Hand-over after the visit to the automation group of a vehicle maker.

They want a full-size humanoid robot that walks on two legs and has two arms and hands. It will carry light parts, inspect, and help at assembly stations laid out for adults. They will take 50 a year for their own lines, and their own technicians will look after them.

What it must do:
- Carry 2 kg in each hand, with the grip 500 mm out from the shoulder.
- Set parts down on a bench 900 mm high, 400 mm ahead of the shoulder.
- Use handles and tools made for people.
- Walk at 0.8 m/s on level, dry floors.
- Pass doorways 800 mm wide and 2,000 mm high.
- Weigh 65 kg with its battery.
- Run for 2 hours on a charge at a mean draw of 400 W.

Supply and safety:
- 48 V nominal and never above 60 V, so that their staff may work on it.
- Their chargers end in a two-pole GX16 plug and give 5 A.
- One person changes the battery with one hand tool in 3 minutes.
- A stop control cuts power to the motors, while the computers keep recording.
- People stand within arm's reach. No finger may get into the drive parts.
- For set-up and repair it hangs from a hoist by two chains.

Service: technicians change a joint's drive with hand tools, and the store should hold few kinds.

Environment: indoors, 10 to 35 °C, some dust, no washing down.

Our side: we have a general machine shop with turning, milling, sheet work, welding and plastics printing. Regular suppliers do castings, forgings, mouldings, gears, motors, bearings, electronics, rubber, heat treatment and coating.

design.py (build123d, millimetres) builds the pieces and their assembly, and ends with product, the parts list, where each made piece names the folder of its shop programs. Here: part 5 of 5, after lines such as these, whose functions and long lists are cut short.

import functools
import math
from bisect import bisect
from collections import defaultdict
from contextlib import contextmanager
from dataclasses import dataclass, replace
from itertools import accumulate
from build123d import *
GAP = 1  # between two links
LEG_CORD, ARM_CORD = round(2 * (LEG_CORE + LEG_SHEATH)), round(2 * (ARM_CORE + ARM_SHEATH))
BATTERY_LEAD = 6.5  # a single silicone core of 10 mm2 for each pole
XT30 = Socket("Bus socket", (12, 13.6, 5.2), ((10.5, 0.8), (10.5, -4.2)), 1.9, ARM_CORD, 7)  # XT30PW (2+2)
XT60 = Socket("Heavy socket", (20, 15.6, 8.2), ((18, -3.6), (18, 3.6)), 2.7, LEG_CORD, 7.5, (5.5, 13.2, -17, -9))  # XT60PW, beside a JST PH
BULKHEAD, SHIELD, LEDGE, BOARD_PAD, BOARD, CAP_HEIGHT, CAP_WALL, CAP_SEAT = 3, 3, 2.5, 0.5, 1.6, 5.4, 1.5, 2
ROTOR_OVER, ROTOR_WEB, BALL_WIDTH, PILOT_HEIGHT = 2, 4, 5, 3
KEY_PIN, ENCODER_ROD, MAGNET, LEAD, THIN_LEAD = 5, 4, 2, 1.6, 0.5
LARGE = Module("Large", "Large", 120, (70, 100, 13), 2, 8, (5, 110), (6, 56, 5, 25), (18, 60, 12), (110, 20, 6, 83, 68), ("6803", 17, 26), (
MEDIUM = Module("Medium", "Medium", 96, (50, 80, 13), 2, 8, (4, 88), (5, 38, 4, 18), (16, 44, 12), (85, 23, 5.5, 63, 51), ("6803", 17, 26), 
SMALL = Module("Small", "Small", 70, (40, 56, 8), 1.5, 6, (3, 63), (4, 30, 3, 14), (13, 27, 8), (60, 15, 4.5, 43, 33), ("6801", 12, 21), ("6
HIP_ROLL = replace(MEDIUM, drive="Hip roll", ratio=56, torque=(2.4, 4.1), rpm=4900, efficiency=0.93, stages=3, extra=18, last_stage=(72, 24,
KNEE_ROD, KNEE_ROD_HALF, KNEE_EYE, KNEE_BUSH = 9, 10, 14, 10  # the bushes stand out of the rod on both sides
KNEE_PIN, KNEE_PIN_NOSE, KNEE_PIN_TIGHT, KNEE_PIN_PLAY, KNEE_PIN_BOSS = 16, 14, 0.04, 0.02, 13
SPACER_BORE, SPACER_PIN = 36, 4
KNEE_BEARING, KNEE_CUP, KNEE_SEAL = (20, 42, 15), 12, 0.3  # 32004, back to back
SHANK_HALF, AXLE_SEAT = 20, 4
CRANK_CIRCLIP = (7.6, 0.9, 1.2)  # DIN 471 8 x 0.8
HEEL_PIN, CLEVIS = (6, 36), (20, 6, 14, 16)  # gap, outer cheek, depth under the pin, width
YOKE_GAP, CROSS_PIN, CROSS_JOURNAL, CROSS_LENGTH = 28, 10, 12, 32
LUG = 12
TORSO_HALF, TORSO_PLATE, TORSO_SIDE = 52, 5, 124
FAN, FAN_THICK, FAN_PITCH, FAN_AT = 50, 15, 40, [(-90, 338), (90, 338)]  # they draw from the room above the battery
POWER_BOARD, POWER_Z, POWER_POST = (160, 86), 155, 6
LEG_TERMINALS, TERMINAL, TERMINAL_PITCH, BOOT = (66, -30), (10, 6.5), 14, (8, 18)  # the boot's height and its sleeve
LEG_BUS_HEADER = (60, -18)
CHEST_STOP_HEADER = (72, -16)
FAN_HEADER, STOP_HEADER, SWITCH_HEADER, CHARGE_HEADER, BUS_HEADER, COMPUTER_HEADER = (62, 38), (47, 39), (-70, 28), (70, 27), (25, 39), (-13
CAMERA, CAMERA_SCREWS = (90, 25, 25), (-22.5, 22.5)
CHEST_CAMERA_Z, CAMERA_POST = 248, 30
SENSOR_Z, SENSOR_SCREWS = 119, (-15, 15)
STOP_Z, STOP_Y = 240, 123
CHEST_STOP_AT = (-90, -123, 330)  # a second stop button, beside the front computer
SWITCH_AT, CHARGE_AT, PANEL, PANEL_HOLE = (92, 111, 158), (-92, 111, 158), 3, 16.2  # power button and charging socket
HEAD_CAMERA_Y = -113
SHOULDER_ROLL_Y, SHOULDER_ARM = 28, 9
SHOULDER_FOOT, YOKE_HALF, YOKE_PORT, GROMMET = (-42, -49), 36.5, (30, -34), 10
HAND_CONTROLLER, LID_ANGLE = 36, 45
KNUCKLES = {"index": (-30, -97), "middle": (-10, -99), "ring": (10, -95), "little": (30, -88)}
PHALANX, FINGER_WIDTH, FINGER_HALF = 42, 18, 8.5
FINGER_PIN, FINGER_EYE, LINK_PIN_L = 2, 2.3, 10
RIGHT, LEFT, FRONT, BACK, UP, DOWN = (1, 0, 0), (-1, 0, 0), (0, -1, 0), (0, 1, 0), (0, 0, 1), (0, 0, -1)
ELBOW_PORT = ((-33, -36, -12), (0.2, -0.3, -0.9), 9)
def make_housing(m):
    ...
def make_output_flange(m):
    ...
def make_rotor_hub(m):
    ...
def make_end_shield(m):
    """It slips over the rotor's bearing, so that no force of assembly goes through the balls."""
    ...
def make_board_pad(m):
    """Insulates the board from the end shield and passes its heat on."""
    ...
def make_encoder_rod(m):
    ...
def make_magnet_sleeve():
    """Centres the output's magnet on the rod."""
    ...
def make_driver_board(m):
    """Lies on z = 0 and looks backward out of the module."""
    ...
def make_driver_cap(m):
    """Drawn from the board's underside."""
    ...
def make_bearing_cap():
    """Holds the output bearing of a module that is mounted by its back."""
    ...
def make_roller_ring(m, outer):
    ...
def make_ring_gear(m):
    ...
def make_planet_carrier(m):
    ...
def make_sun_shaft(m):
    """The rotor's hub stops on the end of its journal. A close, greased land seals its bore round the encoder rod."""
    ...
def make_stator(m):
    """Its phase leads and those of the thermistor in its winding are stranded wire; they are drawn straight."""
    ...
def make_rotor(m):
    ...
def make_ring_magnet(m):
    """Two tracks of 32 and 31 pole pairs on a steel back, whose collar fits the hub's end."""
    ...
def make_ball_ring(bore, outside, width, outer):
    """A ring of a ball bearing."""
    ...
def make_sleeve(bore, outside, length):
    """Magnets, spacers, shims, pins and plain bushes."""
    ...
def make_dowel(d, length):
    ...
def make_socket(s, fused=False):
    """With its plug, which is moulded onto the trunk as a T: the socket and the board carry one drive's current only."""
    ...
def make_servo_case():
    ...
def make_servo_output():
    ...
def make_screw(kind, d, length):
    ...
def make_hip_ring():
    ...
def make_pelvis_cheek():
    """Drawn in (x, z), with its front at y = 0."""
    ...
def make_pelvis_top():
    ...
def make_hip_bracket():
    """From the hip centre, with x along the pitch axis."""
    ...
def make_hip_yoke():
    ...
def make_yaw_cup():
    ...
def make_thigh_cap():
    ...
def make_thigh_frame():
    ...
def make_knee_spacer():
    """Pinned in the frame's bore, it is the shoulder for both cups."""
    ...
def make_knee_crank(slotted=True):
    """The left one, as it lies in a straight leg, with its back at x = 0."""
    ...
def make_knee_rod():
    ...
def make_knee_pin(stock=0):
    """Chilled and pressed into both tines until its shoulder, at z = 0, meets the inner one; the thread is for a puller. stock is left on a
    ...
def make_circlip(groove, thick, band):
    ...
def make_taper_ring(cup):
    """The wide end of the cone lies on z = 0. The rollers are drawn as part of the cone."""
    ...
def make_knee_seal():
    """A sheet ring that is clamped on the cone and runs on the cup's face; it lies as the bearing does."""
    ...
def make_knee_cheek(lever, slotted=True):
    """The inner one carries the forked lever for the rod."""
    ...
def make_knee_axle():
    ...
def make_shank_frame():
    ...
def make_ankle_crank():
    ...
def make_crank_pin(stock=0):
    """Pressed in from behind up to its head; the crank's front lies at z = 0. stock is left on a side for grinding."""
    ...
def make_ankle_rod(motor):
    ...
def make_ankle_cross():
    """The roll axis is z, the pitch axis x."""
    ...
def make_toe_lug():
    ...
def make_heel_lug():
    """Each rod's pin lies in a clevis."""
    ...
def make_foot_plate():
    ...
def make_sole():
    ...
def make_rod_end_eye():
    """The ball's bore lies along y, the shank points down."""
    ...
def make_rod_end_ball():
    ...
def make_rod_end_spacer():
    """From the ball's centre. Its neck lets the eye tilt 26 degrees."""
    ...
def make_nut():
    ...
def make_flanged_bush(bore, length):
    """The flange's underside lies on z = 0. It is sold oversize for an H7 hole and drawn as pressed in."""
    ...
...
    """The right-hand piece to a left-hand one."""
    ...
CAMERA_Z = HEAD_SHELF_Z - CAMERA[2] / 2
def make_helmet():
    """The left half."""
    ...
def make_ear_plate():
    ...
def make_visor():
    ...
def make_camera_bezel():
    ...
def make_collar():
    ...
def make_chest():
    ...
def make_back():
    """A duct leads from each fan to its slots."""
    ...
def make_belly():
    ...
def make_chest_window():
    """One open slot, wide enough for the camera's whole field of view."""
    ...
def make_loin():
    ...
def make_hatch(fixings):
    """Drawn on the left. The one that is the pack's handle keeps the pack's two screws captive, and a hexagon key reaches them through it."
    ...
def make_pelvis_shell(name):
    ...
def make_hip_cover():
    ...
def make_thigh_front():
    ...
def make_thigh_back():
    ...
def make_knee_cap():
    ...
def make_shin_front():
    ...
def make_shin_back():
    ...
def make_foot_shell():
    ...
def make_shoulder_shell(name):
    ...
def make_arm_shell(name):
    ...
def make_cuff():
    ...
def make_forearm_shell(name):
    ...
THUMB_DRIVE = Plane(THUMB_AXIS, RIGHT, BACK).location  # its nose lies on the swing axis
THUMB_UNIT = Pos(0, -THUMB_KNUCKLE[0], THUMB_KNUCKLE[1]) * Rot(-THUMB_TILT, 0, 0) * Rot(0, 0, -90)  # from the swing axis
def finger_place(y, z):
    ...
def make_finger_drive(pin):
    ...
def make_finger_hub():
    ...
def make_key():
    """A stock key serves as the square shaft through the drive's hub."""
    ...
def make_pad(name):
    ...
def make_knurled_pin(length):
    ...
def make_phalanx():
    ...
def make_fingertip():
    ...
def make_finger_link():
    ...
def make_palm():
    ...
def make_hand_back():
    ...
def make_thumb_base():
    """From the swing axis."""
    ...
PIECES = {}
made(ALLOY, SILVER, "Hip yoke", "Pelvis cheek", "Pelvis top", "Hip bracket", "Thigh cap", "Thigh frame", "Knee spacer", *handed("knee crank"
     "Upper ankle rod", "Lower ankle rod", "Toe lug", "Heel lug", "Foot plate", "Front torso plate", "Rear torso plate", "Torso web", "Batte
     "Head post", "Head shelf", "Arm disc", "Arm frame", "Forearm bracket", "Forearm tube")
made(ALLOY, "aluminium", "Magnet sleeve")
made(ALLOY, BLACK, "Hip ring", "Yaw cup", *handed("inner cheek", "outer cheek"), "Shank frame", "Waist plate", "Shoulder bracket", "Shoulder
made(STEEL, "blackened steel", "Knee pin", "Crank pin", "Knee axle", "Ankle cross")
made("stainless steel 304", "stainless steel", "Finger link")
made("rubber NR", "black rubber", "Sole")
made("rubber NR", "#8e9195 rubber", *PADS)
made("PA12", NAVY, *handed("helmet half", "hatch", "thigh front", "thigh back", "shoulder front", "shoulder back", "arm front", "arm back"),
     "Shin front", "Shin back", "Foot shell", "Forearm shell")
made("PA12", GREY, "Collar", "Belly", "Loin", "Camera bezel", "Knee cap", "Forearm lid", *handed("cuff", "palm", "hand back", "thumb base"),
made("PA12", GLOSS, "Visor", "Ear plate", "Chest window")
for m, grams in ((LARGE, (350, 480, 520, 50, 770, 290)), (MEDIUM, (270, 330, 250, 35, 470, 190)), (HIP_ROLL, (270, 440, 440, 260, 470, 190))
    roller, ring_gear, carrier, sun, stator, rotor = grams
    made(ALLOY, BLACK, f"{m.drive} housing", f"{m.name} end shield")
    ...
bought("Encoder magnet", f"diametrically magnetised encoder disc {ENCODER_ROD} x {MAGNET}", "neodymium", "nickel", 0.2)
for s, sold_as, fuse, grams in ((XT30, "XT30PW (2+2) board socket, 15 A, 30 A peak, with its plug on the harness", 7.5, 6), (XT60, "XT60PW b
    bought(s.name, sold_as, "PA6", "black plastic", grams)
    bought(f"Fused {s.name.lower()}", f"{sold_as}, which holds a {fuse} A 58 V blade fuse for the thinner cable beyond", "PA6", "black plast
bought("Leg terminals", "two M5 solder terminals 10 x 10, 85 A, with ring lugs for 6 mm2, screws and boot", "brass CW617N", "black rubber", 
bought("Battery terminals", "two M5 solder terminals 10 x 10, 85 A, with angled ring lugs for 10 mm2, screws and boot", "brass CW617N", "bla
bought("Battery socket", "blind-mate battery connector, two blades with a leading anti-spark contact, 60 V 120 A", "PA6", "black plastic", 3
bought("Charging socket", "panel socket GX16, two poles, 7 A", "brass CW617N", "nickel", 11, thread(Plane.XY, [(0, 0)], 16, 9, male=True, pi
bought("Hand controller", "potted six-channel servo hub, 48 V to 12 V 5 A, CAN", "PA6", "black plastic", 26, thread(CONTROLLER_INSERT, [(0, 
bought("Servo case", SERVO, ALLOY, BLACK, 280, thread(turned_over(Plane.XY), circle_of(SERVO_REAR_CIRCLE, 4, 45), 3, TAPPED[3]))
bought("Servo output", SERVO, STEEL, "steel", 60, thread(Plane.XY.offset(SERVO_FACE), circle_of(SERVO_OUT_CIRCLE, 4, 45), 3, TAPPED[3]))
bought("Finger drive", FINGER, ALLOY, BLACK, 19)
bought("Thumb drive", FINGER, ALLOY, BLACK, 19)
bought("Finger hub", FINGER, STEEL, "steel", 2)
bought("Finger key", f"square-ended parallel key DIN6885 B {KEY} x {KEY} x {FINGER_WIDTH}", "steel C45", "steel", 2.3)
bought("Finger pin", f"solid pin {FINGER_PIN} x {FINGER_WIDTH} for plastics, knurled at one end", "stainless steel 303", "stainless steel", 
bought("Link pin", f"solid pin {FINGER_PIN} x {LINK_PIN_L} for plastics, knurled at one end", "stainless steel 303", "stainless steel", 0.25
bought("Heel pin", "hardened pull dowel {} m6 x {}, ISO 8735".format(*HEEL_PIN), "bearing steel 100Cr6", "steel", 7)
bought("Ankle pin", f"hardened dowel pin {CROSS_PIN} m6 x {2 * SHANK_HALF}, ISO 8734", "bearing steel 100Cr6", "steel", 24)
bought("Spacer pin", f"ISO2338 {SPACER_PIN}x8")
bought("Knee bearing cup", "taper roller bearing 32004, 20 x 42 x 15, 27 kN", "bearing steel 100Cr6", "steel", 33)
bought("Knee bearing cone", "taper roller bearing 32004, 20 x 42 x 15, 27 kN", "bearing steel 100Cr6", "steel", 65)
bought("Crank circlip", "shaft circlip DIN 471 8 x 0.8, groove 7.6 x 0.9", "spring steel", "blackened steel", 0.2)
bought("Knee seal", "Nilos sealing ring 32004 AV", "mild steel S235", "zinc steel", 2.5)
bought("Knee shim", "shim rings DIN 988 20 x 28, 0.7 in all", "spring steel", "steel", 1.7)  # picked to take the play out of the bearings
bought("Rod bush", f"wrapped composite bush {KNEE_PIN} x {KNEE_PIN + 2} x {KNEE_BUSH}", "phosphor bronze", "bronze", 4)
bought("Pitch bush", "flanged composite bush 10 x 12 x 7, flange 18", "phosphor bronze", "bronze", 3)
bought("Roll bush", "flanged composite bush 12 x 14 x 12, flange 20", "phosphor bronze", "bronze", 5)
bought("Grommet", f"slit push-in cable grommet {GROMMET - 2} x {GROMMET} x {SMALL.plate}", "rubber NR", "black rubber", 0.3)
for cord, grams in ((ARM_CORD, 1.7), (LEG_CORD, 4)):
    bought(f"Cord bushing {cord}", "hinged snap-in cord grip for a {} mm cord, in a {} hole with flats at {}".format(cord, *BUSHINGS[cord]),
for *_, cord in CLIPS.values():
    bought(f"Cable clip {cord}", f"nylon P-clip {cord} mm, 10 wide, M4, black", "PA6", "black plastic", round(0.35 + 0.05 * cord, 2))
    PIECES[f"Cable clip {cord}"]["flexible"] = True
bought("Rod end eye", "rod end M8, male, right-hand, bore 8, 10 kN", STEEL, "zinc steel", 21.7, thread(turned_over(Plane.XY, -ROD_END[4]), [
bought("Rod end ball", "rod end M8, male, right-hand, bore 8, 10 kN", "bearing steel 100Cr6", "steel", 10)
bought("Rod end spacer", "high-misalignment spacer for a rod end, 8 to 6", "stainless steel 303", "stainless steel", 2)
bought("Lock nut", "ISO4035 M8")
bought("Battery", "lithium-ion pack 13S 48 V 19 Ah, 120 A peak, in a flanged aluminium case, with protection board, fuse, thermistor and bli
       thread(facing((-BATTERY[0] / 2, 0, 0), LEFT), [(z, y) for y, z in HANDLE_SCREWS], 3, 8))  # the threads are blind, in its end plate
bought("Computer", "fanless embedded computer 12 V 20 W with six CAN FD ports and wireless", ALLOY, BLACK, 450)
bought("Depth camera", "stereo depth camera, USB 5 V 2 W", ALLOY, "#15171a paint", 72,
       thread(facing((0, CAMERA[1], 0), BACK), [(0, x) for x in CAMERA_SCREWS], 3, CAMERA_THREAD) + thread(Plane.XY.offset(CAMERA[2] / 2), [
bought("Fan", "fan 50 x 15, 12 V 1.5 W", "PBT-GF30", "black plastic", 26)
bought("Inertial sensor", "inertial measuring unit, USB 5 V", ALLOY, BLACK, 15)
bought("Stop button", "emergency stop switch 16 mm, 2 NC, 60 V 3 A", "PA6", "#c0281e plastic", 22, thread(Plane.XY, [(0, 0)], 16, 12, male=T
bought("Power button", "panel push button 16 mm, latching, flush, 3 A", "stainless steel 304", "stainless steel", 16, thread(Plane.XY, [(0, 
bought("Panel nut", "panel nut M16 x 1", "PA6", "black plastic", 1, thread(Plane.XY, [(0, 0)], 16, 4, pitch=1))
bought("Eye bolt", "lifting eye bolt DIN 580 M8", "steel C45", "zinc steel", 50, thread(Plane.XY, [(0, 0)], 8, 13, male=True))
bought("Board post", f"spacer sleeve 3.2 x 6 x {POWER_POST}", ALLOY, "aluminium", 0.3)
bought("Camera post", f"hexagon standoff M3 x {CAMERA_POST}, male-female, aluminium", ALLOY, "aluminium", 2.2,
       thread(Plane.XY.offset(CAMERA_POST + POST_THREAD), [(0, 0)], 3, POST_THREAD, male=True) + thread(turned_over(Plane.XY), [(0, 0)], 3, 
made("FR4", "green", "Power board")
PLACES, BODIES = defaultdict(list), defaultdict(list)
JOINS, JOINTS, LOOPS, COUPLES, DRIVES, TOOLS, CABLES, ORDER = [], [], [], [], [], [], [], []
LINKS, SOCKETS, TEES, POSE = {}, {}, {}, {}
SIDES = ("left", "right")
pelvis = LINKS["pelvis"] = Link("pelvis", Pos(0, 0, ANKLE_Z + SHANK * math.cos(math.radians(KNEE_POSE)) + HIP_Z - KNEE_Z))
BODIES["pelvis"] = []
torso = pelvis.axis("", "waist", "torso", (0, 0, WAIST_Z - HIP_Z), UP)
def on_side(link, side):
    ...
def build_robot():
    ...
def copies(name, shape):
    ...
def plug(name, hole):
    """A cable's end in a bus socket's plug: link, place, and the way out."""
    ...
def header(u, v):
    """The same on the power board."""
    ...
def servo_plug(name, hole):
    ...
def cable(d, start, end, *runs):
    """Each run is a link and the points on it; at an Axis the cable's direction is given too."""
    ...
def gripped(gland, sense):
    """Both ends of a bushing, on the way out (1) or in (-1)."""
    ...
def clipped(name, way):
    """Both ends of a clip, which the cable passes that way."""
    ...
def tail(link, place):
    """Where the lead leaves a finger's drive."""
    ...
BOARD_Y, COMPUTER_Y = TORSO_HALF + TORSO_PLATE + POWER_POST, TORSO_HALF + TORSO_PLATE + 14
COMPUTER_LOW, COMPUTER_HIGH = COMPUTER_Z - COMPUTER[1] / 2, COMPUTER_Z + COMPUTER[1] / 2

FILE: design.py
def wire_torso():
    neck, head = LINKS["neck"], LINKS["head"]
    poles = {1: [(131, -37, 213), (119, -35, 183), (91, -29, 162), (56, -22, 155), (25, -14, 158), (5, 5, 161)], -1: [(131, -30, 208), (119, -30, 173), (91, -28, 150), (56, -22, 143), (25, -14, 145), (5, 5, 147)]}
    for s, way in poles.items():  # battery; both leads pass the left web
        cable(BATTERY_LEAD, (torso, Vector(BATTERY_OUTLET) - Vector(0, s * 4, 0), DOWN), (torso, (0, BOARD_Y - TERMINAL[1] - sum(BOOT), POWER_Z + s * TERMINAL_PITCH / 2), FRONT), (torso, *way))
    cable(ARM_CORD, plug("bottom", 1), plug("waist", -1),  # waist
          (torso, (35, 55, 101), (41, 27, 99), (28, 4, 101), (6, -9, 103), (-22, -8, 103), (-38, 11, 98), (-33, 34, 90)))
    cable(4, header(*COMPUTER_HEADER), (torso, (32, COMPUTER_Y, COMPUTER_LOW), DOWN),  # motion computer: 12 V
          (torso, (15, 82, 199), (21, 89, 218), (28, 83, 243), (31, 74, 269)))
    cable(5, header(*BUS_HEADER), (torso, (-34, COMPUTER_Y, COMPUTER_LOW), DOWN),  # and its six CAN pairs
          (torso, (-27, 83, 203), (-30, 90, 224), (-33, 84, 248), (-34, 75, 271)))
    cable(5, (torso, (10, COMPUTER_Y, COMPUTER_HIGH), UP), (torso, (10, -COMPUTER_Y, COMPUTER_HIGH), UP),  # vision computer
          (torso, (10, 57, 402), (10, 28, 410), (11, 0, 411), (10, -28, 410), (10, -57, 402)))
    cable(4, plug("top", 1), servo_plug("neck yaw", 1),  # neck yaw
          (torso, (-27, 68, 215), (-30, 74, 238), (-24, 82, 264), (-20, 91, 293), (-20, 97, 325), (-21, 97, 358), (-21, 84, 386), (-21, 57, 397), (-24, 29, 397), (-28, 3, 397), (-30, -16, 404),
          (-29, -27, 418), (-22, -28, 435)))
    cable(3, servo_plug("neck yaw", -1), servo_plug("neck pitch", -1),  # neck pitch
          (torso, (23, -20, 445), (31, -6, 448), (30, 10, 452), (20, 24, 456), (7, 31, 461)), (neck, (-6, 31, -58), (-14, 24, -46), (-12, 12, -37), (-3, -1, -30),
          (6, -12, -21)))
    cable(3, (torso, (28, -COMPUTER_Y, COMPUTER_HIGH), UP), (head, (0, HEAD_CAMERA_Y + CAMERA[1], CAMERA_Z), BACK),  # head camera
          (torso, (28, -65, 393), (27, -53, 404), (26, -41, 415), (24, -34, 429), (24, -29, 445), (25, -22, 459), (27, -12, 471)), (neck, (26, 0, -47), (21, 13, -37),
          (15, 22, -25)), (head, (9, 27, -11), (3, 29, 4), (-1, 26, 20), (-3, 18, 34), (-3, 6, 46), (-3, -8, 54), (-2, -23, 61), (-1, -39, 66), (0, -55, 70),
          (0, -71, 72)))
    cable(3, (torso, (34, -COMPUTER_Y, COMPUTER_LOW), DOWN), (torso, (34, -TORSO_HALF - TORSO_PLATE - CAMERA_POST, CHEST_CAMERA_Z), BACK),  # chest camera
          (torso, (34, -69, 279), (34, -68, 259)))
    cable(3, (torso, (-50, -COMPUTER_Y, COMPUTER_LOW), DOWN), (torso, (0, -63, SENSOR_Z + 11), UP),  # inertial sensor
          (torso, (-50, -71, 277), (-51, -69, 261), (-50, -68, 245), (-48, -67, 229), (-44, -66, 213), (-39, -65, 199), (-31, -65, 185), (-22, -64, 173), (-12, -63, 160),
          (-3, -63, 146)))
    # The chest's lead passes under the battery; its service loop lies in the chest
    cable(3, header(*CHEST_STOP_HEADER), (torso, Vector(CHEST_STOP_AT) + Vector(0, 28, 0), BACK),  # chest's stop button
          (torso, (-76, 86, 139), (-85, 90, 139), (-95, 86, 140), (-99, 77, 142), (-99, 62, 147), (-99, 40, 152), (-99, 0, 154), (-99, -40, 155), (-99, -57, 157), (-99, -68, 163), (-99, -73, 174),
          (-100, -74, 205), (-104, -74, 245), (-109, -74, 285), (-112, -74, 325), (-112, -74, 374), (-109, -74, 385), (-101, -74, 389), (-93, -74, 385), (-90, -74, 374), (-90, -74, 357), (-90, -74, 337)))
    # The back's three leads have service loops, which lie in its bowl: it is held 200 off the frame while they are plugged in
    cable(3, header(*STOP_HEADER), (torso, (0, STOP_Y - 28, STOP_Z), FRONT),  # stop button
          (torso, (-47, 87, 188), (-42, 102, 169), (-25, 103, 148), (3, 100, 140), (33, 101, 147), (49, 106, 172), (39, 107, 198), (17, 94, 205), (4, 75, 213), (-1, 75, 233)))
    cable(2.5, header(*SWITCH_HEADER), (torso, Vector(SWITCH_AT) - Vector(0, 31, -4.2), UP),  # power button
          (torso, (68, 89, 191), (62, 105, 213), (56, 110, 243), (58, 110, 276), (85, 102, 295), (109, 93, 272), (109, 93, 237), (101, 86, 207), (93, 80, 181)))
    cable(4, header(*CHARGE_HEADER), (torso, Vector(CHARGE_AT) - Vector(0, 15, 0), FRONT),  # charging socket
          (torso, (-67, 90, 190), (-60, 106, 213), (-54, 112, 243), (-60, 111, 275), (-86, 102, 292), (-110, 89, 273), (-115, 78, 241), (-111, 67, 210), (-103, 64, 183), (-95, 76, 164)))


def wire_leg(side, s):
    trunk, hips = on_side(torso, side), on_side(pelvis, side)
    bracket, hip, thigh, knee, shank = (LINKS[f"{side} {name}"] for name in ("hip bracket", "hip", "thigh", "knee", "shank"))
    boot = (LEG_TERMINALS[0], BOARD_Y + BOARD + TERMINAL[1] + BOOT[0] / 2, POWER_Z + LEG_TERMINALS[1] - 4 - BOOT[1])
    cable(3, header(-s * FAN_HEADER[0], FAN_HEADER[1]), (trunk, (FAN_AT[1][0], 65, FAN_AT[1][1] - FAN / 2), DOWN),
          (trunk, (64, 79, 196), (75, 85, 216), (88, 77, 250), (91, 67, 285)))
    cable(2, header(-s * LEG_BUS_HEADER[0], LEG_BUS_HEADER[1]), (trunk, (LEG_TERMINALS[0] + TERMINAL_PITCH / 2, boot[1] + BOOT[0] / 2, POWER_Z + LEG_TERMINALS[1]), BACK),  # the trunk's CAN pair
          (trunk, (55, 85, 141), (61, 99, 136), (71, 95, 127)))
    cable(LEG_CORD, (trunk, boot, DOWN), plug(f"{side} hip pitch", s),
          (trunk, *gripped("loin", 1), (109, 92, 43), (140, 114, 39), (173, 116, 40), (194, 99, 37), (197, 73, 30)), (hips, (181, 53, 148), (150, 49, 142), (113, 67, 136),
          *gripped("pelvis top", -1), (47, 75, 104), (37, 73, 94)))
    cable(LEG_CORD, plug(f"{side} hip pitch", -s), plug(f"{side} hip roll", -s),
          (hips, (11, 73.5, 38), (10.5, 81, 25), (16, 93, 13.5), *gripped("pelvis rear", 1), (64, 150, -2)), (bracket, (-65, 150, -6), (-27, 162, -11)),
          (hip, (12, 181, -20), (40, 154, -31), (52, 116, -39), *clipped("flank", FRONT), (53, 51, -43.5), (46, 29, -46.5), (43.5, 1.5, -47), (36, -13.5, -46), (24.5, -22.5, -45)))
    cable(LEG_CORD, plug(f"{side} hip roll", s), plug(f"{side} hip yaw", -s),
          (hip, (-30, -20, -47), (-43, -4, -53), (-44, 20, -59), (-31, 38, -63)))
    cable(LEG_CORD, plug(f"{side} hip yaw", s), plug(f"{side} knee crank", -s),
          (hip, *clipped("hip", RIGHT), (81, 40, -57), (107, 35, -64), (121, 32, -82), (122, 33, -106)), (thigh, (102, 38, 302), (79, 42, 276), *clipped("drum", DOWN)))
    cable(ARM_CORD, plug(f"{side} knee crank", s), plug(f"{side} upper crank", -1),
          (thigh, (70, 35, 160), (62, 26, 140), (44, 17, 127), (28, 12, 113), *clipped("thigh", DOWN), (25, 12, 63), (30, 11, 38), (35, 5, 14)),
          (knee, (37, -5, -8), (37, -15, -28), (36, -22, -49), *clipped("shank", DOWN)),
          *[(shank, (35, -19, -103), (33, -4, -120), (26, 15, -132), (13, 31, -140), (-6, 39, -147), (-25, 36, -152), (-39, 23, -155))] * (side == "left"),
          *[(shank, (-35, -21, -93), (-35, -13, -101), (-34, 20, -112), (-36, 29, -124), (-40, 29, -139), (-43, 20, -151))] * (side == "right"))
    cable(ARM_CORD, plug(f"{side} upper crank", 1), plug(f"{side} lower crank", -1),
          (shank, (-42, -37, -164), (-36, -49, -185), (-22, -51, -207), (0, -54, -219), (25, -55, -228), (39, -45, -234)))


def wire_arm(side, s):
    trunk = on_side(torso, side)
    collarbone, shoulder, arm, elbow, forearm, wrist = (LINKS[f"{side} {name}"] for name in ("shoulder bracket", "shoulder", "upper arm", "elbow", "forearm", "wrist"))
    cable(ARM_CORD, plug(side, s), plug(f"{side} shoulder pitch", s),
          (trunk, (83, 68, 206), (74, 72, 248), (65, 82, 291), (61, 96, 333), (61, 103, 372), (48, 94, 392), (38, 75, 396), (37, 52, 383), (56, 28, 356)))
    cable(ARM_CORD, plug(f"{side} shoulder pitch", -s), plug(f"{side} shoulder roll", s),
          (trunk, (66, -33, 362), (81, -42, 381), (96, -37, 400), (106, -26, 417), *gripped("chest", 1)),
          *[(trunk, (116, -11, 477), (115, -1, 510), (115, 26, 528), (120, 57, 516), (128, 76, 484)), (collarbone, (-64, 83, 73), (-44, 101, 42), (-18, 110, 13)), (shoulder, (8, 103, -13), (25, 82, -30))] * (side == "left"),
          *[(trunk, (122, 0, 471), (134, 30, 476), (146, 64, 466), (158, 92, 439), (172, 106, 402)), (shoulder, (97, 20, 50), (94, 53, 35), (80, 80, 16), (57, 91, -7), (37, 80, -27))] * (side == "right"),
          (shoulder, *gripped("shoulder", -1), Axis((YOKE_PORT[0], SHOULDER_ROLL_Y, YOKE_PORT[1]), FRONT), (32, 9, -30), (37, -8, -17), (39, -20, 3), (31, -27, 24)))
    cable(ARM_CORD, plug(f"{side} shoulder roll", -s), plug(f"{side} arm yaw", s),
          (shoulder, (-30, -28, 25), (-39, -25, 4), (-38, -27, -19), (-28, -32, -36)))
    cable(ARM_CORD, plug(f"{side} arm yaw", -s), plug(f"{side} elbow", -s),
          (shoulder, (28, -30.5, -47), (38, -20, -51.5), (41.5, 6.5, -62), (41.5, 15, -74.5), (41.5, 15, -89.5), (41, 7, -101), (39.5, -9, -107), (32.5, -28.5, -103.5), (15, -41.5, -96.5), (-6.5, -40.5, -92), (-25.5, -29.5, -93)),
          (arm, (-39.5, -9.5, 158), (-39.5, 6.5, 136), (-34, 14.5, 122), (-26, 21, 108), (-16, 29, 82.5), (-26.5, 34.5, 53), (-32.5, 25.5, 39)))
    cable(4, plug(f"{side} elbow", s), servo_plug(f"{side} forearm roll", s),
          (arm, (-35, -26, 24), (-35, -31, 6), Axis(*ELBOW_PORT[:2])),
          *[(elbow, (-21, -32, -37), (-3, -30, -45), (13, -24, -50), (23, -10, -54), (18, 5, -57))] * (side == "left"),
          *[(elbow, (-28, 13, -45), (-19, 10, -55), (-12, -4, -59), (-3, -19, -57), (11, -21, -55), (21, -11, -55), (19, 3, -57))] * (side == "right"),
          (elbow, *clipped("elbow", LEFT), (-24, 10, -57), (-32, 13, -63), (-33, 18, -72), (-25, 23, -80)))
    if side == "left":
        cable(3, servo_plug(f"{side} forearm roll", -1), (wrist, (0, 0, HAND_CONTROLLER), UP),
              (elbow, (21, 21, -83), (31, 10, -91), (33, -4, -100), (27, -18, -107)), (forearm, (31, -3, -110), (23, -18, -110), (11, -29, -113), (4, -35, -124),
              (5, -34, -137), (13, -22, -148), (9, -9, -153), (2, 0, -163), (-1, 2, -180)))
    else:
        cable(3, servo_plug(f"{side} forearm roll", 1), (wrist, (0, 0, HAND_CONTROLLER), UP),
              (elbow, (21, 21, -85), (30, 11, -94), (31, -2, -102)), (forearm, (29, -5, -107), (23, -18, -109), (13, -29, -113), (6, -36, -124), (9, -34, -139),
              (14, -21, -148), (9, -7, -153), (2, 0, -163), (-1, 2, -179)))


def wire_hand(side):
    """Each lead has three cores in one sheath: 12 V, return and data. It is drawn as one cable."""
    wrist, saddle = (LINKS[f"{side} {name}"] for name in ("wrist", "thumb base"))
    cable(1.2, (wrist, (-7, 4, 0), DOWN), tail(wrist, THUMB_DRIVE),
          (wrist, (-7.5, 8, -11), (-7.5, 12, -26.5)))
    cable(1.2, (wrist, (-3, 0, 0), DOWN), tail(wrist, finger_place(*KNUCKLES["index"])),
          (wrist, (-3, 2, -8.5), (-2.5, 6.5, -16.5), (-1, 10.5, -25), (-0.5, 10.5, -35), (1, 3.5, -41), (1.5, -6, -42), (1.5, -16, -41.5), (0.5, -25.5, -44.5)))
    cable(1.2, (wrist, (-3, 4, 0), DOWN), tail(wrist, finger_place(*KNUCKLES["middle"])),
          (wrist, (-3, 6, -9), (-2.5, 10.5, -18.5), (-3, 11.5, -27), (-2, 9.5, -36), (-1.5, 3.5, -41.5), (-0.5, -6, -47)))
    cable(1.2, (wrist, (-3, 8, 0), DOWN), tail(wrist, finger_place(*KNUCKLES["ring"])),
          (wrist, (-2.5, 9.5, -10), (-1.5, 12.5, -20.5), (0, 13, -30.5), (0, 11.5, -40.5)))
    cable(1.2, (wrist, (-7, 8, 0), DOWN), tail(wrist, finger_place(*KNUCKLES["little"])),
          (wrist, (-6, 9, -10.5), (-4, 13, -19), (-2.5, 20, -26), (-1, 27, -34)))
    if side == "left":
        cable(1.2, (wrist, (-7, -4, 0), DOWN), tail(saddle, THUMB_UNIT),
              (wrist, (-6.5, -4.5, -10), (-5, -11, -18), (-5.5, -21, -20), (-6.5, -30.5, -17), (-10, -38, -12)), (saddle, (0, -11.5, 22)))
    else:
        cable(1.2, (wrist, (-7, -4, 0), DOWN), tail(saddle, THUMB_UNIT),
              (wrist, (-6, -5, -10.5), (-6.5, -11.5, -18.5), (-6, -21.5, -20), (-6.5, -31, -17.5), (-7.5, -39.5, -13)), (saddle, (0.5, -11.5, 21.5)))


def wire_robot():
    wire_torso()
    for side, s in zip(SIDES, (1, -1)):
        wire_leg(side, s)
        wire_arm(side, s)
        wire_hand(side)


def show():
    """Angles count from upright."""
    limb = lambda side, **angles: {f"{side} {name.replace('_', ' ')}": angle for name, angle in angles.items()}
    both = lambda **angles: {**limb("left", **angles), **limb("right", **angles)}
    grip = lambda side, finger, thumb, swing: {**{f"{side} {name} finger": finger for name in KNUCKLES}, **limb(side, thumb=thumb, thumb_swing=swing)}
    stride = lambda side: limb(side, hip_pitch=52, hip_roll=6, hip_yaw=14, knee=70, ankle_pitch=-18, ankle_roll=3)
    stand = lambda side: {name: POSE[name] for name in stride(side)}
    moves = [(0.6, {**grip("right", 2, 0, 0), "right elbow": 55, "neck yaw": -25}),
             (0.5, {"right elbow": 105, "right arm yaw": 12}),
             (0.5, {"right elbow": 60, "neck yaw": 25}),
             (1.0, {**both(shoulder_pitch=25, shoulder_roll=12, arm_yaw=-8, elbow=70, forearm_roll=0), **grip("left", 2, 0, 0), "neck yaw": 0, "neck pitch": 15}),
             (0.4, {**grip("left", 35, 8, 45), **grip("right", 35, 8, 45)}),
             (0.7, {**stride("left"), "waist": 10, "neck pitch": 0}),
             (0.7, {**stand("left"), **stride("right"), "waist": -10}),
             (0.8, {**stand("right"), **both(shoulder_pitch=55, elbow=35), "waist": 45, "neck pitch": 12})]
    moves.append((1.0, {name: POSE[name] for _, angles in moves for name in angles}))
    return [{"move": {name: angle - POSE[name] for name, angle in angles.items()}, "seconds": seconds} for seconds, angles in moves]


if __name__ == "__main__":
    build_robot()
    wire_robot()
    assembly = Compound(children=[
        *copies("Hip yoke", make_hip_yoke()),  # Hip yoke
        *copies("Pelvis cheek", make_pelvis_cheek()),  # Pelvis cheek
        *copies("Pelvis top", make_pelvis_top()),  # Pelvis top
        *copies("Hip bracket", make_hip_bracket()),  # Hip bracket
        *copies("Thigh cap", make_thigh_cap()),  # Thigh cap
        *copies("Thigh frame", make_thigh_frame()),  # Thigh frame
        *copies("Knee spacer", make_knee_spacer()),  # Knee spacer
        *copies("Left knee crank", make_knee_crank()),  # Left knee crank
        *copies("Right knee crank", make_right(make_knee_crank())),  # Right knee crank
        *copies("Knee rod", make_knee_rod()),  # Knee rod
        *copies("Ankle crank", make_ankle_crank()),  # Ankle crank
        *copies("Upper ankle rod", make_ankle_rod("upper")),  # Upper ankle rod
        *copies("Lower ankle rod", make_ankle_rod("lower")),  # Lower ankle rod
        *copies("Toe lug", make_toe_lug()),  # Toe lug
        *copies("Heel lug", make_heel_lug()),  # Heel lug
        *copies("Foot plate", make_foot_plate()),  # Foot plate
        *copies("Front torso plate", make_torso_plate(False)),  # Front torso plate
        *copies("Rear torso plate", make_torso_plate(True)),  # Rear torso plate
        *copies("Torso web", make_torso_web()),  # Torso web
        *copies("Battery tray", make_battery_tray()),  # Battery tray
        *copies("Battery keeper", make_battery_keeper()),  # Battery keeper
        *copies("Shoulder plate", make_shoulder_plate()),  # Shoulder plate
        *copies("Neck deck", make_neck_deck()),  # Neck deck
        *copies("Neck bracket", make_neck_bracket()),  # Neck bracket
        *copies("Head post", make_head_post()),  # Head post
        *copies("Head shelf", make_head_shelf()),  # Head shelf
        *copies("Arm disc", make_arm_disc()),  # Arm disc
        *copies("Arm frame", make_arm_frame()),  # Arm frame
        *copies("Forearm bracket", make_forearm_bracket()),  # Forearm bracket
        *copies("Forearm tube", make_forearm_tube()),  # Forearm tube
        *copies("Magnet sleeve", make_magnet_sleeve()),  # Magnet sleeve
        *copies("Hip ring", make_hip_ring()),  # Hip ring
        *copies("Yaw cup", make_yaw_cup()),  # Yaw cup
        *copies("Left inner cheek", make_knee_cheek(True)),  # Left inner cheek
        *copies("Right inner cheek", make_right(make_knee_cheek(True))),  # Right inner cheek
        *copies("Left outer cheek", make_knee_cheek(False)),  # Left outer cheek
        *copies("Right outer cheek", make_right(make_knee_cheek(False))),  # Right outer cheek
        *copies("Shank frame", make_shank_frame()),  # Shank frame
        *copies("Waist plate", make_waist_plate()),  # Waist plate
        *copies("Shoulder bracket", make_shoulder_bracket()),  # Shoulder bracket
        *copies("Shoulder yoke", make_shoulder_yoke()),  # Shoulder yoke
        *copies("Bearing cap", make_bearing_cap()),  # Bearing cap
        *copies("Knee pin", make_knee_pin()),  # Knee pin
        *copies("Crank pin", make_crank_pin()),  # Crank pin
        *copies("Knee axle", make_knee_axle()),  # Knee axle
        *copies("Ankle cross", make_ankle_cross()),  # Ankle cross
        *copies("Finger link", make_finger_link()),  # Finger link
        *copies("Sole", make_sole()),  # Sole
        *copies("Tip pad", make_pad("Tip pad")),  # Tip pad
        *copies("Phalanx pad", make_pad("Phalanx pad")),  # Phalanx pad
        *copies("Palm pad", make_pad("Palm pad")),  # Palm pad
        *copies("Left helmet half", make_helmet()),  # Left helmet half
        *copies("Right helmet half", make_right(make_helmet())),  # Right helmet half
        *copies("Left hatch", make_hatch("hatch")),  # Left hatch
        *copies("Right hatch", make_right(make_hatch("handle"))),  # Right hatch
        *copies("Left thigh front", make_thigh_front()),  # Left thigh front
        *copies("Right thigh front", make_right(make_thigh_front())),  # Right thigh front
        *copies("Left thigh back", make_thigh_back()),  # Left thigh back

        *copies("Right thigh back", make_right(make_thigh_back())),  # Right thigh back
        *copies("Left shoulder front", make_shoulder_shell("shoulder front")),  # Left shoulder front
        *copies("Right shoulder front", make_right(make_shoulder_shell("shoulder front"))),  # Right shoulder front
        *copies("Left shoulder back", make_shoulder_shell("shoulder back")),  # Left shoulder back
        *copies("Right shoulder back", make_right(make_shoulder_shell("shoulder back"))),  # Right shoulder back
        *copies("Left arm front", make_arm_shell("arm front")),  # Left arm front
        *copies("Right arm front", make_right(make_arm_shell("arm front"))),  # Right arm front
        *copies("Left arm back", make_arm_shell("arm back")),  # Left arm back
        *copies("Right arm back", make_right(make_arm_shell("arm back"))),  # Right arm back
        *copies("Chest", make_chest()),  # Chest
        *copies("Back", make_back()),  # Back
        *copies("Pelvis front", make_pelvis_shell("pelvis front")),  # Pelvis front
        *copies("Pelvis back", make_pelvis_shell("pelvis back")),  # Pelvis back
        *copies("Hip cover", make_hip_cover()),  # Hip cover
        *copies("Shin front", make_shin_front()),  # Shin front
        *copies("Shin back", make_shin_back()),  # Shin back
        *copies("Foot shell", make_foot_shell()),  # Foot shell
        *copies("Forearm shell", make_forearm_shell("forearm")),  # Forearm shell
        *copies("Collar", make_collar()),  # Collar
        *copies("Belly", make_belly()),  # Belly
        *copies("Loin", make_loin()),  # Loin
        *copies("Camera bezel", make_camera_bezel()),  # Camera bezel
        *copies("Knee cap", make_knee_cap()),  # Knee cap
        *copies("Forearm lid", make_forearm_shell("forearm lid")),  # Forearm lid
        *copies("Left cuff", make_cuff()),  # Left cuff
        *copies("Right cuff", make_right(make_cuff())),  # Right cuff
        *copies("Left palm", make_palm()),  # Left palm
        *copies("Right palm", make_right(make_palm())),  # Right palm
        *copies("Left hand back", make_hand_back()),  # Left hand back
        *copies("Right hand back", make_right(make_hand_back())),  # Right hand back
        *copies("Left thumb base", make_thumb_base()),  # Left thumb base
        *copies("Right thumb base", make_right(make_thumb_base())),  # Right thumb base
        *copies("Phalanx", make_phalanx()),  # Phalanx
        *copies("Fingertip", make_fingertip()),  # Fingertip
        *copies("Visor", make_visor()),  # Visor
        *copies("Ear plate", make_ear_plate()),  # Ear plate
        *copies("Chest window", make_chest_window()),  # Chest window
        *copies("Large housing", make_housing(LARGE)),  # Large housing
        *copies("Large end shield", make_end_shield(LARGE)),  # Large end shield
        *copies("Large output flange", make_output_flange(LARGE)),  # Large output flange
        *copies("Large rotor hub", make_rotor_hub(LARGE)),  # Large rotor hub
        *copies("Large encoder rod", make_encoder_rod(LARGE)),  # Large encoder rod
        *copies("Large outer roller ring", make_roller_ring(LARGE, True)),  # Large outer roller ring
        *copies("Bearing 6803 outer ring", make_ball_ring(*LARGE.ball[1:], BALL_WIDTH, True)),  # Bearing 6803 outer ring
        *copies("Bearing 6802 outer ring", make_ball_ring(*LARGE.nose_ball[1:], BALL_WIDTH, True)),  # Bearing 6802 outer ring
        *copies("Large inner roller ring", make_roller_ring(LARGE, False)),  # Large inner roller ring
        *copies("Bearing 6803 inner ring", make_ball_ring(*LARGE.ball[1:], BALL_WIDTH, False)),  # Bearing 6803 inner ring
        *copies("Bearing 6802 inner ring", make_ball_ring(*LARGE.nose_ball[1:], BALL_WIDTH, False)),  # Bearing 6802 inner ring
        *copies("Large ring gear", make_ring_gear(LARGE)),  # Large ring gear
        *copies("Large planet carrier", make_planet_carrier(LARGE)),  # Large planet carrier
        *copies("Large sun shaft", make_sun_shaft(LARGE)),  # Large sun shaft
        *copies("Large stator", make_stator(LARGE)),  # Large stator
        *copies("Large rotor", make_rotor(LARGE)),  # Large rotor
        *copies("Ring magnet 17", make_ring_magnet(LARGE)),  # Ring magnet 17
        *copies("Driver board 74", make_driver_board(LARGE)),  # Driver board 74
        *copies("Board pad 74", make_board_pad(LARGE)),  # Board pad 74
        *copies("Driver cap 74", make_driver_cap(LARGE)),  # Driver cap 74
        *copies("Medium housing", make_housing(MEDIUM)),  # Medium housing
        *copies("Medium end shield", make_end_shield(MEDIUM)),  # Medium end shield
        *copies("Medium output flange", make_output_flange(MEDIUM)),  # Medium output flange
        *copies("Medium rotor hub", make_rotor_hub(MEDIUM)),  # Medium rotor hub
        *copies("Medium encoder rod", make_encoder_rod(MEDIUM)),  # Medium encoder rod
        *copies("Medium outer roller ring", make_roller_ring(MEDIUM, True)),  # Medium outer roller ring
        *copies("Medium inner roller ring", make_roller_ring(MEDIUM, False)),  # Medium inner roller ring
        *copies("Medium ring gear", make_ring_gear(MEDIUM)),  # Medium ring gear
        *copies("Medium planet carrier", make_planet_carrier(MEDIUM)),  # Medium planet carrier
        *copies("Medium sun shaft", make_sun_shaft(MEDIUM)),  # Medium sun shaft
        *copies("Medium stator", make_stator(MEDIUM)),  # Medium stator
        *copies("Medium rotor", make_rotor(MEDIUM)),  # Medium rotor
        *copies("Hip roll housing", make_housing(HIP_ROLL)),  # Hip roll housing
        *copies("Hip roll encoder rod", make_encoder_rod(HIP_ROLL)),  # Hip roll encoder rod
        *copies("Hip roll ring gear", make_ring_gear(HIP_ROLL)),  # Hip roll ring gear
        *copies("Hip roll planet carrier", make_planet_carrier(HIP_ROLL)),  # Hip roll planet carrier
        *copies("Hip roll sun shaft", make_sun_shaft(HIP_ROLL)),  # Hip roll sun shaft
        *copies("Hip roll stator", make_stator(HIP_ROLL)),  # Hip roll stator
        *copies("Hip roll rotor", make_rotor(HIP_ROLL)),  # Hip roll rotor
        *copies("Small housing", make_housing(SMALL)),  # Small housing
        *copies("Small end shield", make_end_shield(SMALL)),  # Small end shield
        *copies("Small output flange", make_output_flange(SMALL)),  # Small output flange
        *copies("Small rotor hub", make_rotor_hub(SMALL)),  # Small rotor hub
        *copies("Small encoder rod", make_encoder_rod(SMALL)),  # Small encoder rod
        *copies("Small outer roller ring", make_roller_ring(SMALL, True)),  # Small outer roller ring
        *copies("Bearing 6801 outer ring", make_ball_ring(*SMALL.ball[1:], BALL_WIDTH, True)),  # Bearing 6801 outer ring
        *copies("Bearing 6800 outer ring", make_ball_ring(*SMALL.nose_ball[1:], BALL_WIDTH, True)),  # Bearing 6800 outer ring
        *copies("Small inner roller ring", make_roller_ring(SMALL, False)),  # Small inner roller ring
        *copies("Bearing 6801 inner ring", make_ball_ring(*SMALL.ball[1:], BALL_WIDTH, False)),  # Bearing 6801 inner ring
        *copies("Bearing 6800 inner ring", make_ball_ring(*SMALL.nose_ball[1:], BALL_WIDTH, False)),  # Bearing 6800 inner ring
        *copies("Small ring gear", make_ring_gear(SMALL)),  # Small ring gear
        *copies("Small planet carrier", make_planet_carrier(SMALL)),  # Small planet carrier
        *copies("Small sun shaft", make_sun_shaft(SMALL)),  # Small sun shaft
        *copies("Small stator", make_stator(SMALL)),  # Small stator
        *copies("Small rotor", make_rotor(SMALL)),  # Small rotor
        *copies("Ring magnet 12", make_ring_magnet(SMALL)),  # Ring magnet 12
        *copies("Driver board 54", make_driver_board(SMALL)),  # Driver board 54
        *copies("Board pad 54", make_board_pad(SMALL)),  # Board pad 54
        *copies("Driver cap 54", make_driver_cap(SMALL)),  # Driver cap 54
        *copies("Encoder magnet", make_sleeve(0, ENCODER_ROD, MAGNET)),  # Encoder magnet
        *copies("Bus socket", make_socket(XT30)),  # Bus socket
        *copies("Fused bus socket", make_socket(XT30, True)),  # Fused bus socket
        *copies("Heavy socket", make_socket(XT60)),  # Heavy socket
        *copies("Fused heavy socket", make_socket(XT60, True)),  # Fused heavy socket
        *copies("Leg terminals", make_terminals(LEG_CORD, False)),  # Leg terminals
        *copies("Battery terminals", make_terminals(BATTERY_LEAD, True)),  # Battery terminals
        *copies("Battery socket", make_battery_socket()),  # Battery socket
        *copies("Charging socket", make_charging_socket()),  # Charging socket
        *copies("Hand controller", make_hand_controller()),  # Hand controller
        *copies("Servo case", make_servo_case()),  # Servo case
        *copies("Servo output", make_servo_output()),  # Servo output
        *copies("Finger drive", make_finger_drive(True)),  # Finger drive
        *copies("Thumb drive", make_finger_drive(False)),  # Thumb drive
        *copies("Finger hub", make_finger_hub()),  # Finger hub
        *copies("Finger key", make_key()),  # Finger key
        *copies("Finger pin", make_knurled_pin(FINGER_WIDTH)),  # Finger pin
        *copies("Link pin", make_knurled_pin(LINK_PIN_L)),  # Link pin
        *copies("Heel pin", make_dowel(*HEEL_PIN)),  # Heel pin
        *copies("Ankle pin", make_dowel(CROSS_PIN, 2 * SHANK_HALF)),  # Ankle pin
        *copies("Spacer pin", make_dowel(SPACER_PIN, 8)),  # Spacer pin
        *copies("Knee bearing cup", make_taper_ring(True)),  # Knee bearing cup
        *copies("Knee bearing cone", make_taper_ring(False)),  # Knee bearing cone
        *copies("Crank circlip", make_circlip(CRANK_CIRCLIP[0], 0.8, 1.5)),  # Crank circlip
        *copies("Knee seal", make_knee_seal()),  # Knee seal
        *copies("Knee shim", make_sleeve(20.1, 28, GAP - KNEE_SEAL)),  # Knee shim
        *copies("Rod bush", make_sleeve(KNEE_PIN + 0.03, KNEE_PIN + 2, KNEE_BUSH)),  # Rod bush
        *copies("Pitch bush", make_flanged_bush(CROSS_PIN, 7)),  # Pitch bush
        *copies("Roll bush", make_flanged_bush(CROSS_JOURNAL, LUG)),  # Roll bush
        *copies("Grommet", make_grommet()),  # Grommet
        *copies("Cord bushing 7", make_bushing(ARM_CORD)),  # Cord bushing 7
        *copies("Cord bushing 10", make_bushing(LEG_CORD)),  # Cord bushing 10
        *copies("Cable clip 10", make_clip(LEG_CORD)),  # Cable clip 10
        *copies("Cable clip 7", make_clip(ARM_CORD)),  # Cable clip 7
        *copies("Cable clip 4", make_clip(4)),  # Cable clip 4
        *copies("Rod end eye", make_rod_end_eye()),  # Rod end eye
        *copies("Rod end ball", make_rod_end_ball()),  # Rod end ball
        *copies("Rod end spacer", make_rod_end_spacer()),  # Rod end spacer
        *copies("Lock nut", make_nut()),  # Lock nut
        *copies("Battery", make_battery()),  # Battery
        *copies("Computer", make_computer()),  # Computer
        *copies("Depth camera", make_camera()),  # Depth camera
        *copies("Fan", make_fan()),  # Fan
        *copies("Inertial sensor", make_inertial_sensor()),  # Inertial sensor
        *copies("Stop button", make_stop_button()),  # Stop button
        *copies("Power button", make_power_button()),  # Power button
        *copies("Panel nut", make_panel_nut()),  # Panel nut
        *copies("Eye bolt", make_eye_bolt()),  # Eye bolt
        *copies("Board post", make_sleeve(3.2, 6, POWER_POST)),  # Board post
        *copies("Camera post", make_camera_post()),  # Camera post
        *copies("Power board", make_power_board()),  # Power board
        *copies("Button screw M3x6", make_screw("ISO7380", 3, 6)),  # Button screw M3x6
        *copies("Button screw M3x8", make_screw("ISO7380", 3, 8)),  # Button screw M3x8
        *copies("Button screw M3x10", make_screw("ISO7380", 3, 10)),  # Button screw M3x10
        *copies("Button screw M3x16", make_screw("ISO7380", 3, 16)),  # Button screw M3x16
        *copies("Button screw M4x8", make_screw("ISO7380", 4, 8)),  # Button screw M4x8
        *copies("Button screw M4x10", make_screw("ISO7380", 4, 10)),  # Button screw M4x10
        *copies("Button screw M4x12", make_screw("ISO7380", 4, 12)),  # Button screw M4x12
        *copies("Button screw M6x12", make_screw("ISO7380", 6, 12)),  # Button screw M6x12
        *copies("Button screw M6x14", make_screw("ISO7380", 6, 14)),  # Button screw M6x14
        *copies("Cap screw M2.5x10", make_screw("ISO4762", 2.5, 10)),  # Cap screw M2.5x10
        *copies("Cap screw M3x6", make_screw("ISO4762", 3, 6)),  # Cap screw M3x6
        *copies("Cap screw M3x8", make_screw("ISO4762", 3, 8)),  # Cap screw M3x8
        *copies("Cap screw M3x10", make_screw("ISO4762", 3, 10)),  # Cap screw M3x10
        *copies("Cap screw M3x12", make_screw("ISO4762", 3, 12)),  # Cap screw M3x12
        *copies("Cap screw M3x14", make_screw("ISO4762", 3, 14)),  # Cap screw M3x14
        *copies("Cap screw M3x20", make_screw("ISO4762", 3, 20)),  # Cap screw M3x20
        *copies("Cap screw M4x12", make_screw("ISO4762", 4, 12)),  # Cap screw M4x12
        *copies("Cap screw M4x14", make_screw("ISO4762", 4, 14)),  # Cap screw M4x14
        *copies("Cap screw M4x16", make_screw("ISO4762", 4, 16)),  # Cap screw M4x16
        *copies("Cap screw M4x20", make_screw("ISO4762", 4, 20)),  # Cap screw M4x20
        *copies("Cap screw M4x22", make_screw("ISO4762", 4, 22)),  # Cap screw M4x22
        *copies("Cap screw M4x25", make_screw("ISO4762", 4, 25)),  # Cap screw M4x25
        *copies("Cap screw M4x40", make_screw("ISO4762", 4, 40)),  # Cap screw M4x40
        *copies("Cap screw M5x12", make_screw("ISO4762", 5, 12)),  # Cap screw M5x12
        *copies("Cap screw M5x25", make_screw("ISO4762", 5, 25)),  # Cap screw M5x25
        *copies("Cap screw M5x30", make_screw("ISO4762", 5, 30)),  # Cap screw M5x30
        *copies("Cap screw M6x14", make_screw("ISO4762", 6, 14)),  # Cap screw M6x14
        *copies("Cap screw M6x16", make_screw("ISO4762", 6, 16)),  # Cap screw M6x16
        *copies("Cap screw M6x20", make_screw("ISO4762", 6, 20)),  # Cap screw M6x20
        *copies("Cap screw M6x25", make_screw("ISO4762", 6, 25)),  # Cap screw M6x25
        *copies("Cap screw M6x30", make_screw("ISO4762", 6, 30)),  # Cap screw M6x30
        *copies("Dowel 3x10", make_dowel(3, 10)),  # Dowel 3x10
        *copies("Dowel 3x12", make_dowel(3, 12)),  # Dowel 3x12
        *copies("Dowel 4x12", make_dowel(4, 12)),  # Dowel 4x12
        *copies("Dowel 5x12", make_dowel(5, 12)),  # Dowel 5x12
        *copies("Tapping screw 2.2x6.5", make_screw("TAPPING", 2.2, 6.5)),  # Tapping screw 2.2x6.5
        *copies("Tapping screw 2.2x9.5", make_screw("TAPPING", 2.2, 9.5)),  # Tapping screw 2.2x9.5
        *copies("Tapping screw 2.2x19", make_screw("TAPPING", 2.2, 19)),  # Tapping screw 2.2x19
        *copies("Tapping screw 3.5x9.5", make_screw("TAPPING", 3.5, 9.5)),  # Tapping screw 3.5x9.5
    ])
    product = {
        "name": "Full-size bipedal humanoid robot",
        "yearly": 50,
        "pieces": PIECES,
        "bodies": BODIES,
        "joins": JOINS,
        "joints": JOINTS,
        "loops": LOOPS,
        "couples": COUPLES,
        # The knee's module drives it through crank and rod, one to one; where the two come near a line, the controller lowers the torque so that the rod carries 12 kN at most,
        # for the sake of the output bearing: that is the whole peak from 10 to 130 degrees, and 164 Nm at both ends.
        # Each ankle's two cranks work together for pitch and against each other for roll; each is listed under one of the two
        "drives": DRIVES,
        "tools": TOOLS,
        "balances": True,
        # Rails. 48 V (42 to 54.6), 120 A peak, 8 A walking: battery, blind-mate socket, two single leads of 10 mm2, power board. There two 100 A relays feed six branches, each through its own fuse,
        # and diodes lead what the motors give back to the battery. The charging socket reaches the battery through a 7 A fuse and a diode, so that its pins are dead.
        # Each of the two stop buttons has one contact in series with the relays' coils and one in series with the resistors that charge the drivers before the relays close. After a stop each driver waits for a new command.
        # Each driver's own converter starts above 32 V and after half a second, so that it draws nothing through those resistors.
        # 12 V, 4.1 of 5 A: the power board's converter, behind the power button, for both computers (on a plug that fits no 48 V socket), both fans and the coils; it stays on at a stop.
        # 5 V: the computers' USB, for both cameras and the inertial sensor.
        # Each branch is a trunk of thin-walled ETFE cores (150 C) with 48 V and a CAN FD bus of its own, ended by 120 ohms on the power board and at its last node. A plug and its board carry one drive's current only.
        # Legs, 6 mm2 in a 10 mm cord, 70 A fuse, 41 A with both large motors at their rating, 115 A for 2 s: hip pitch and knee (57 A peak each), hip roll and hip yaw (44 and 38 A), all on 60 A sockets;
        # then a 25 A fuse and 2.5 mm2 to the upper and the lower ankle module (17 A each). A leg's CAN pair goes from the terminals' boot to a header beside it.
        # Arms, 2.5 mm2 in a 7 mm cord, 30 A fuse: shoulder pitch, shoulder roll, arm yaw and elbow (6 A rated, 17 A peak each, on 30 A sockets);
        # then a 7.5 A fuse, 0.5 mm2 in a 4 mm cord to the forearm's servo and 0.35 mm2 in a 3 mm cord to the hand's hub, which gives 12 V and a bus to its six drives.
        # Waist, 2.5 mm2, 25 A fuse (14 A rated, 38 A for 2 s). Neck, 0.5 and 0.35 mm2, 7.5 A fuse: yaw, pitch.
        # Each module's driver board is soldered to its stator and to the thermistor in the winding, and has one of its own. It reads the rotor from a nonius ring, whose field dies
        # within 2 mm, and the output from a diametric magnet on the axis. The servos have their own encoders. No brakes.
        "cables": CABLES,
        "order": ORDER,
        "show": show(),
        "spec": {"grams": 65000, "volts": 48, "watts": 400, "run_hours": 2},
    }
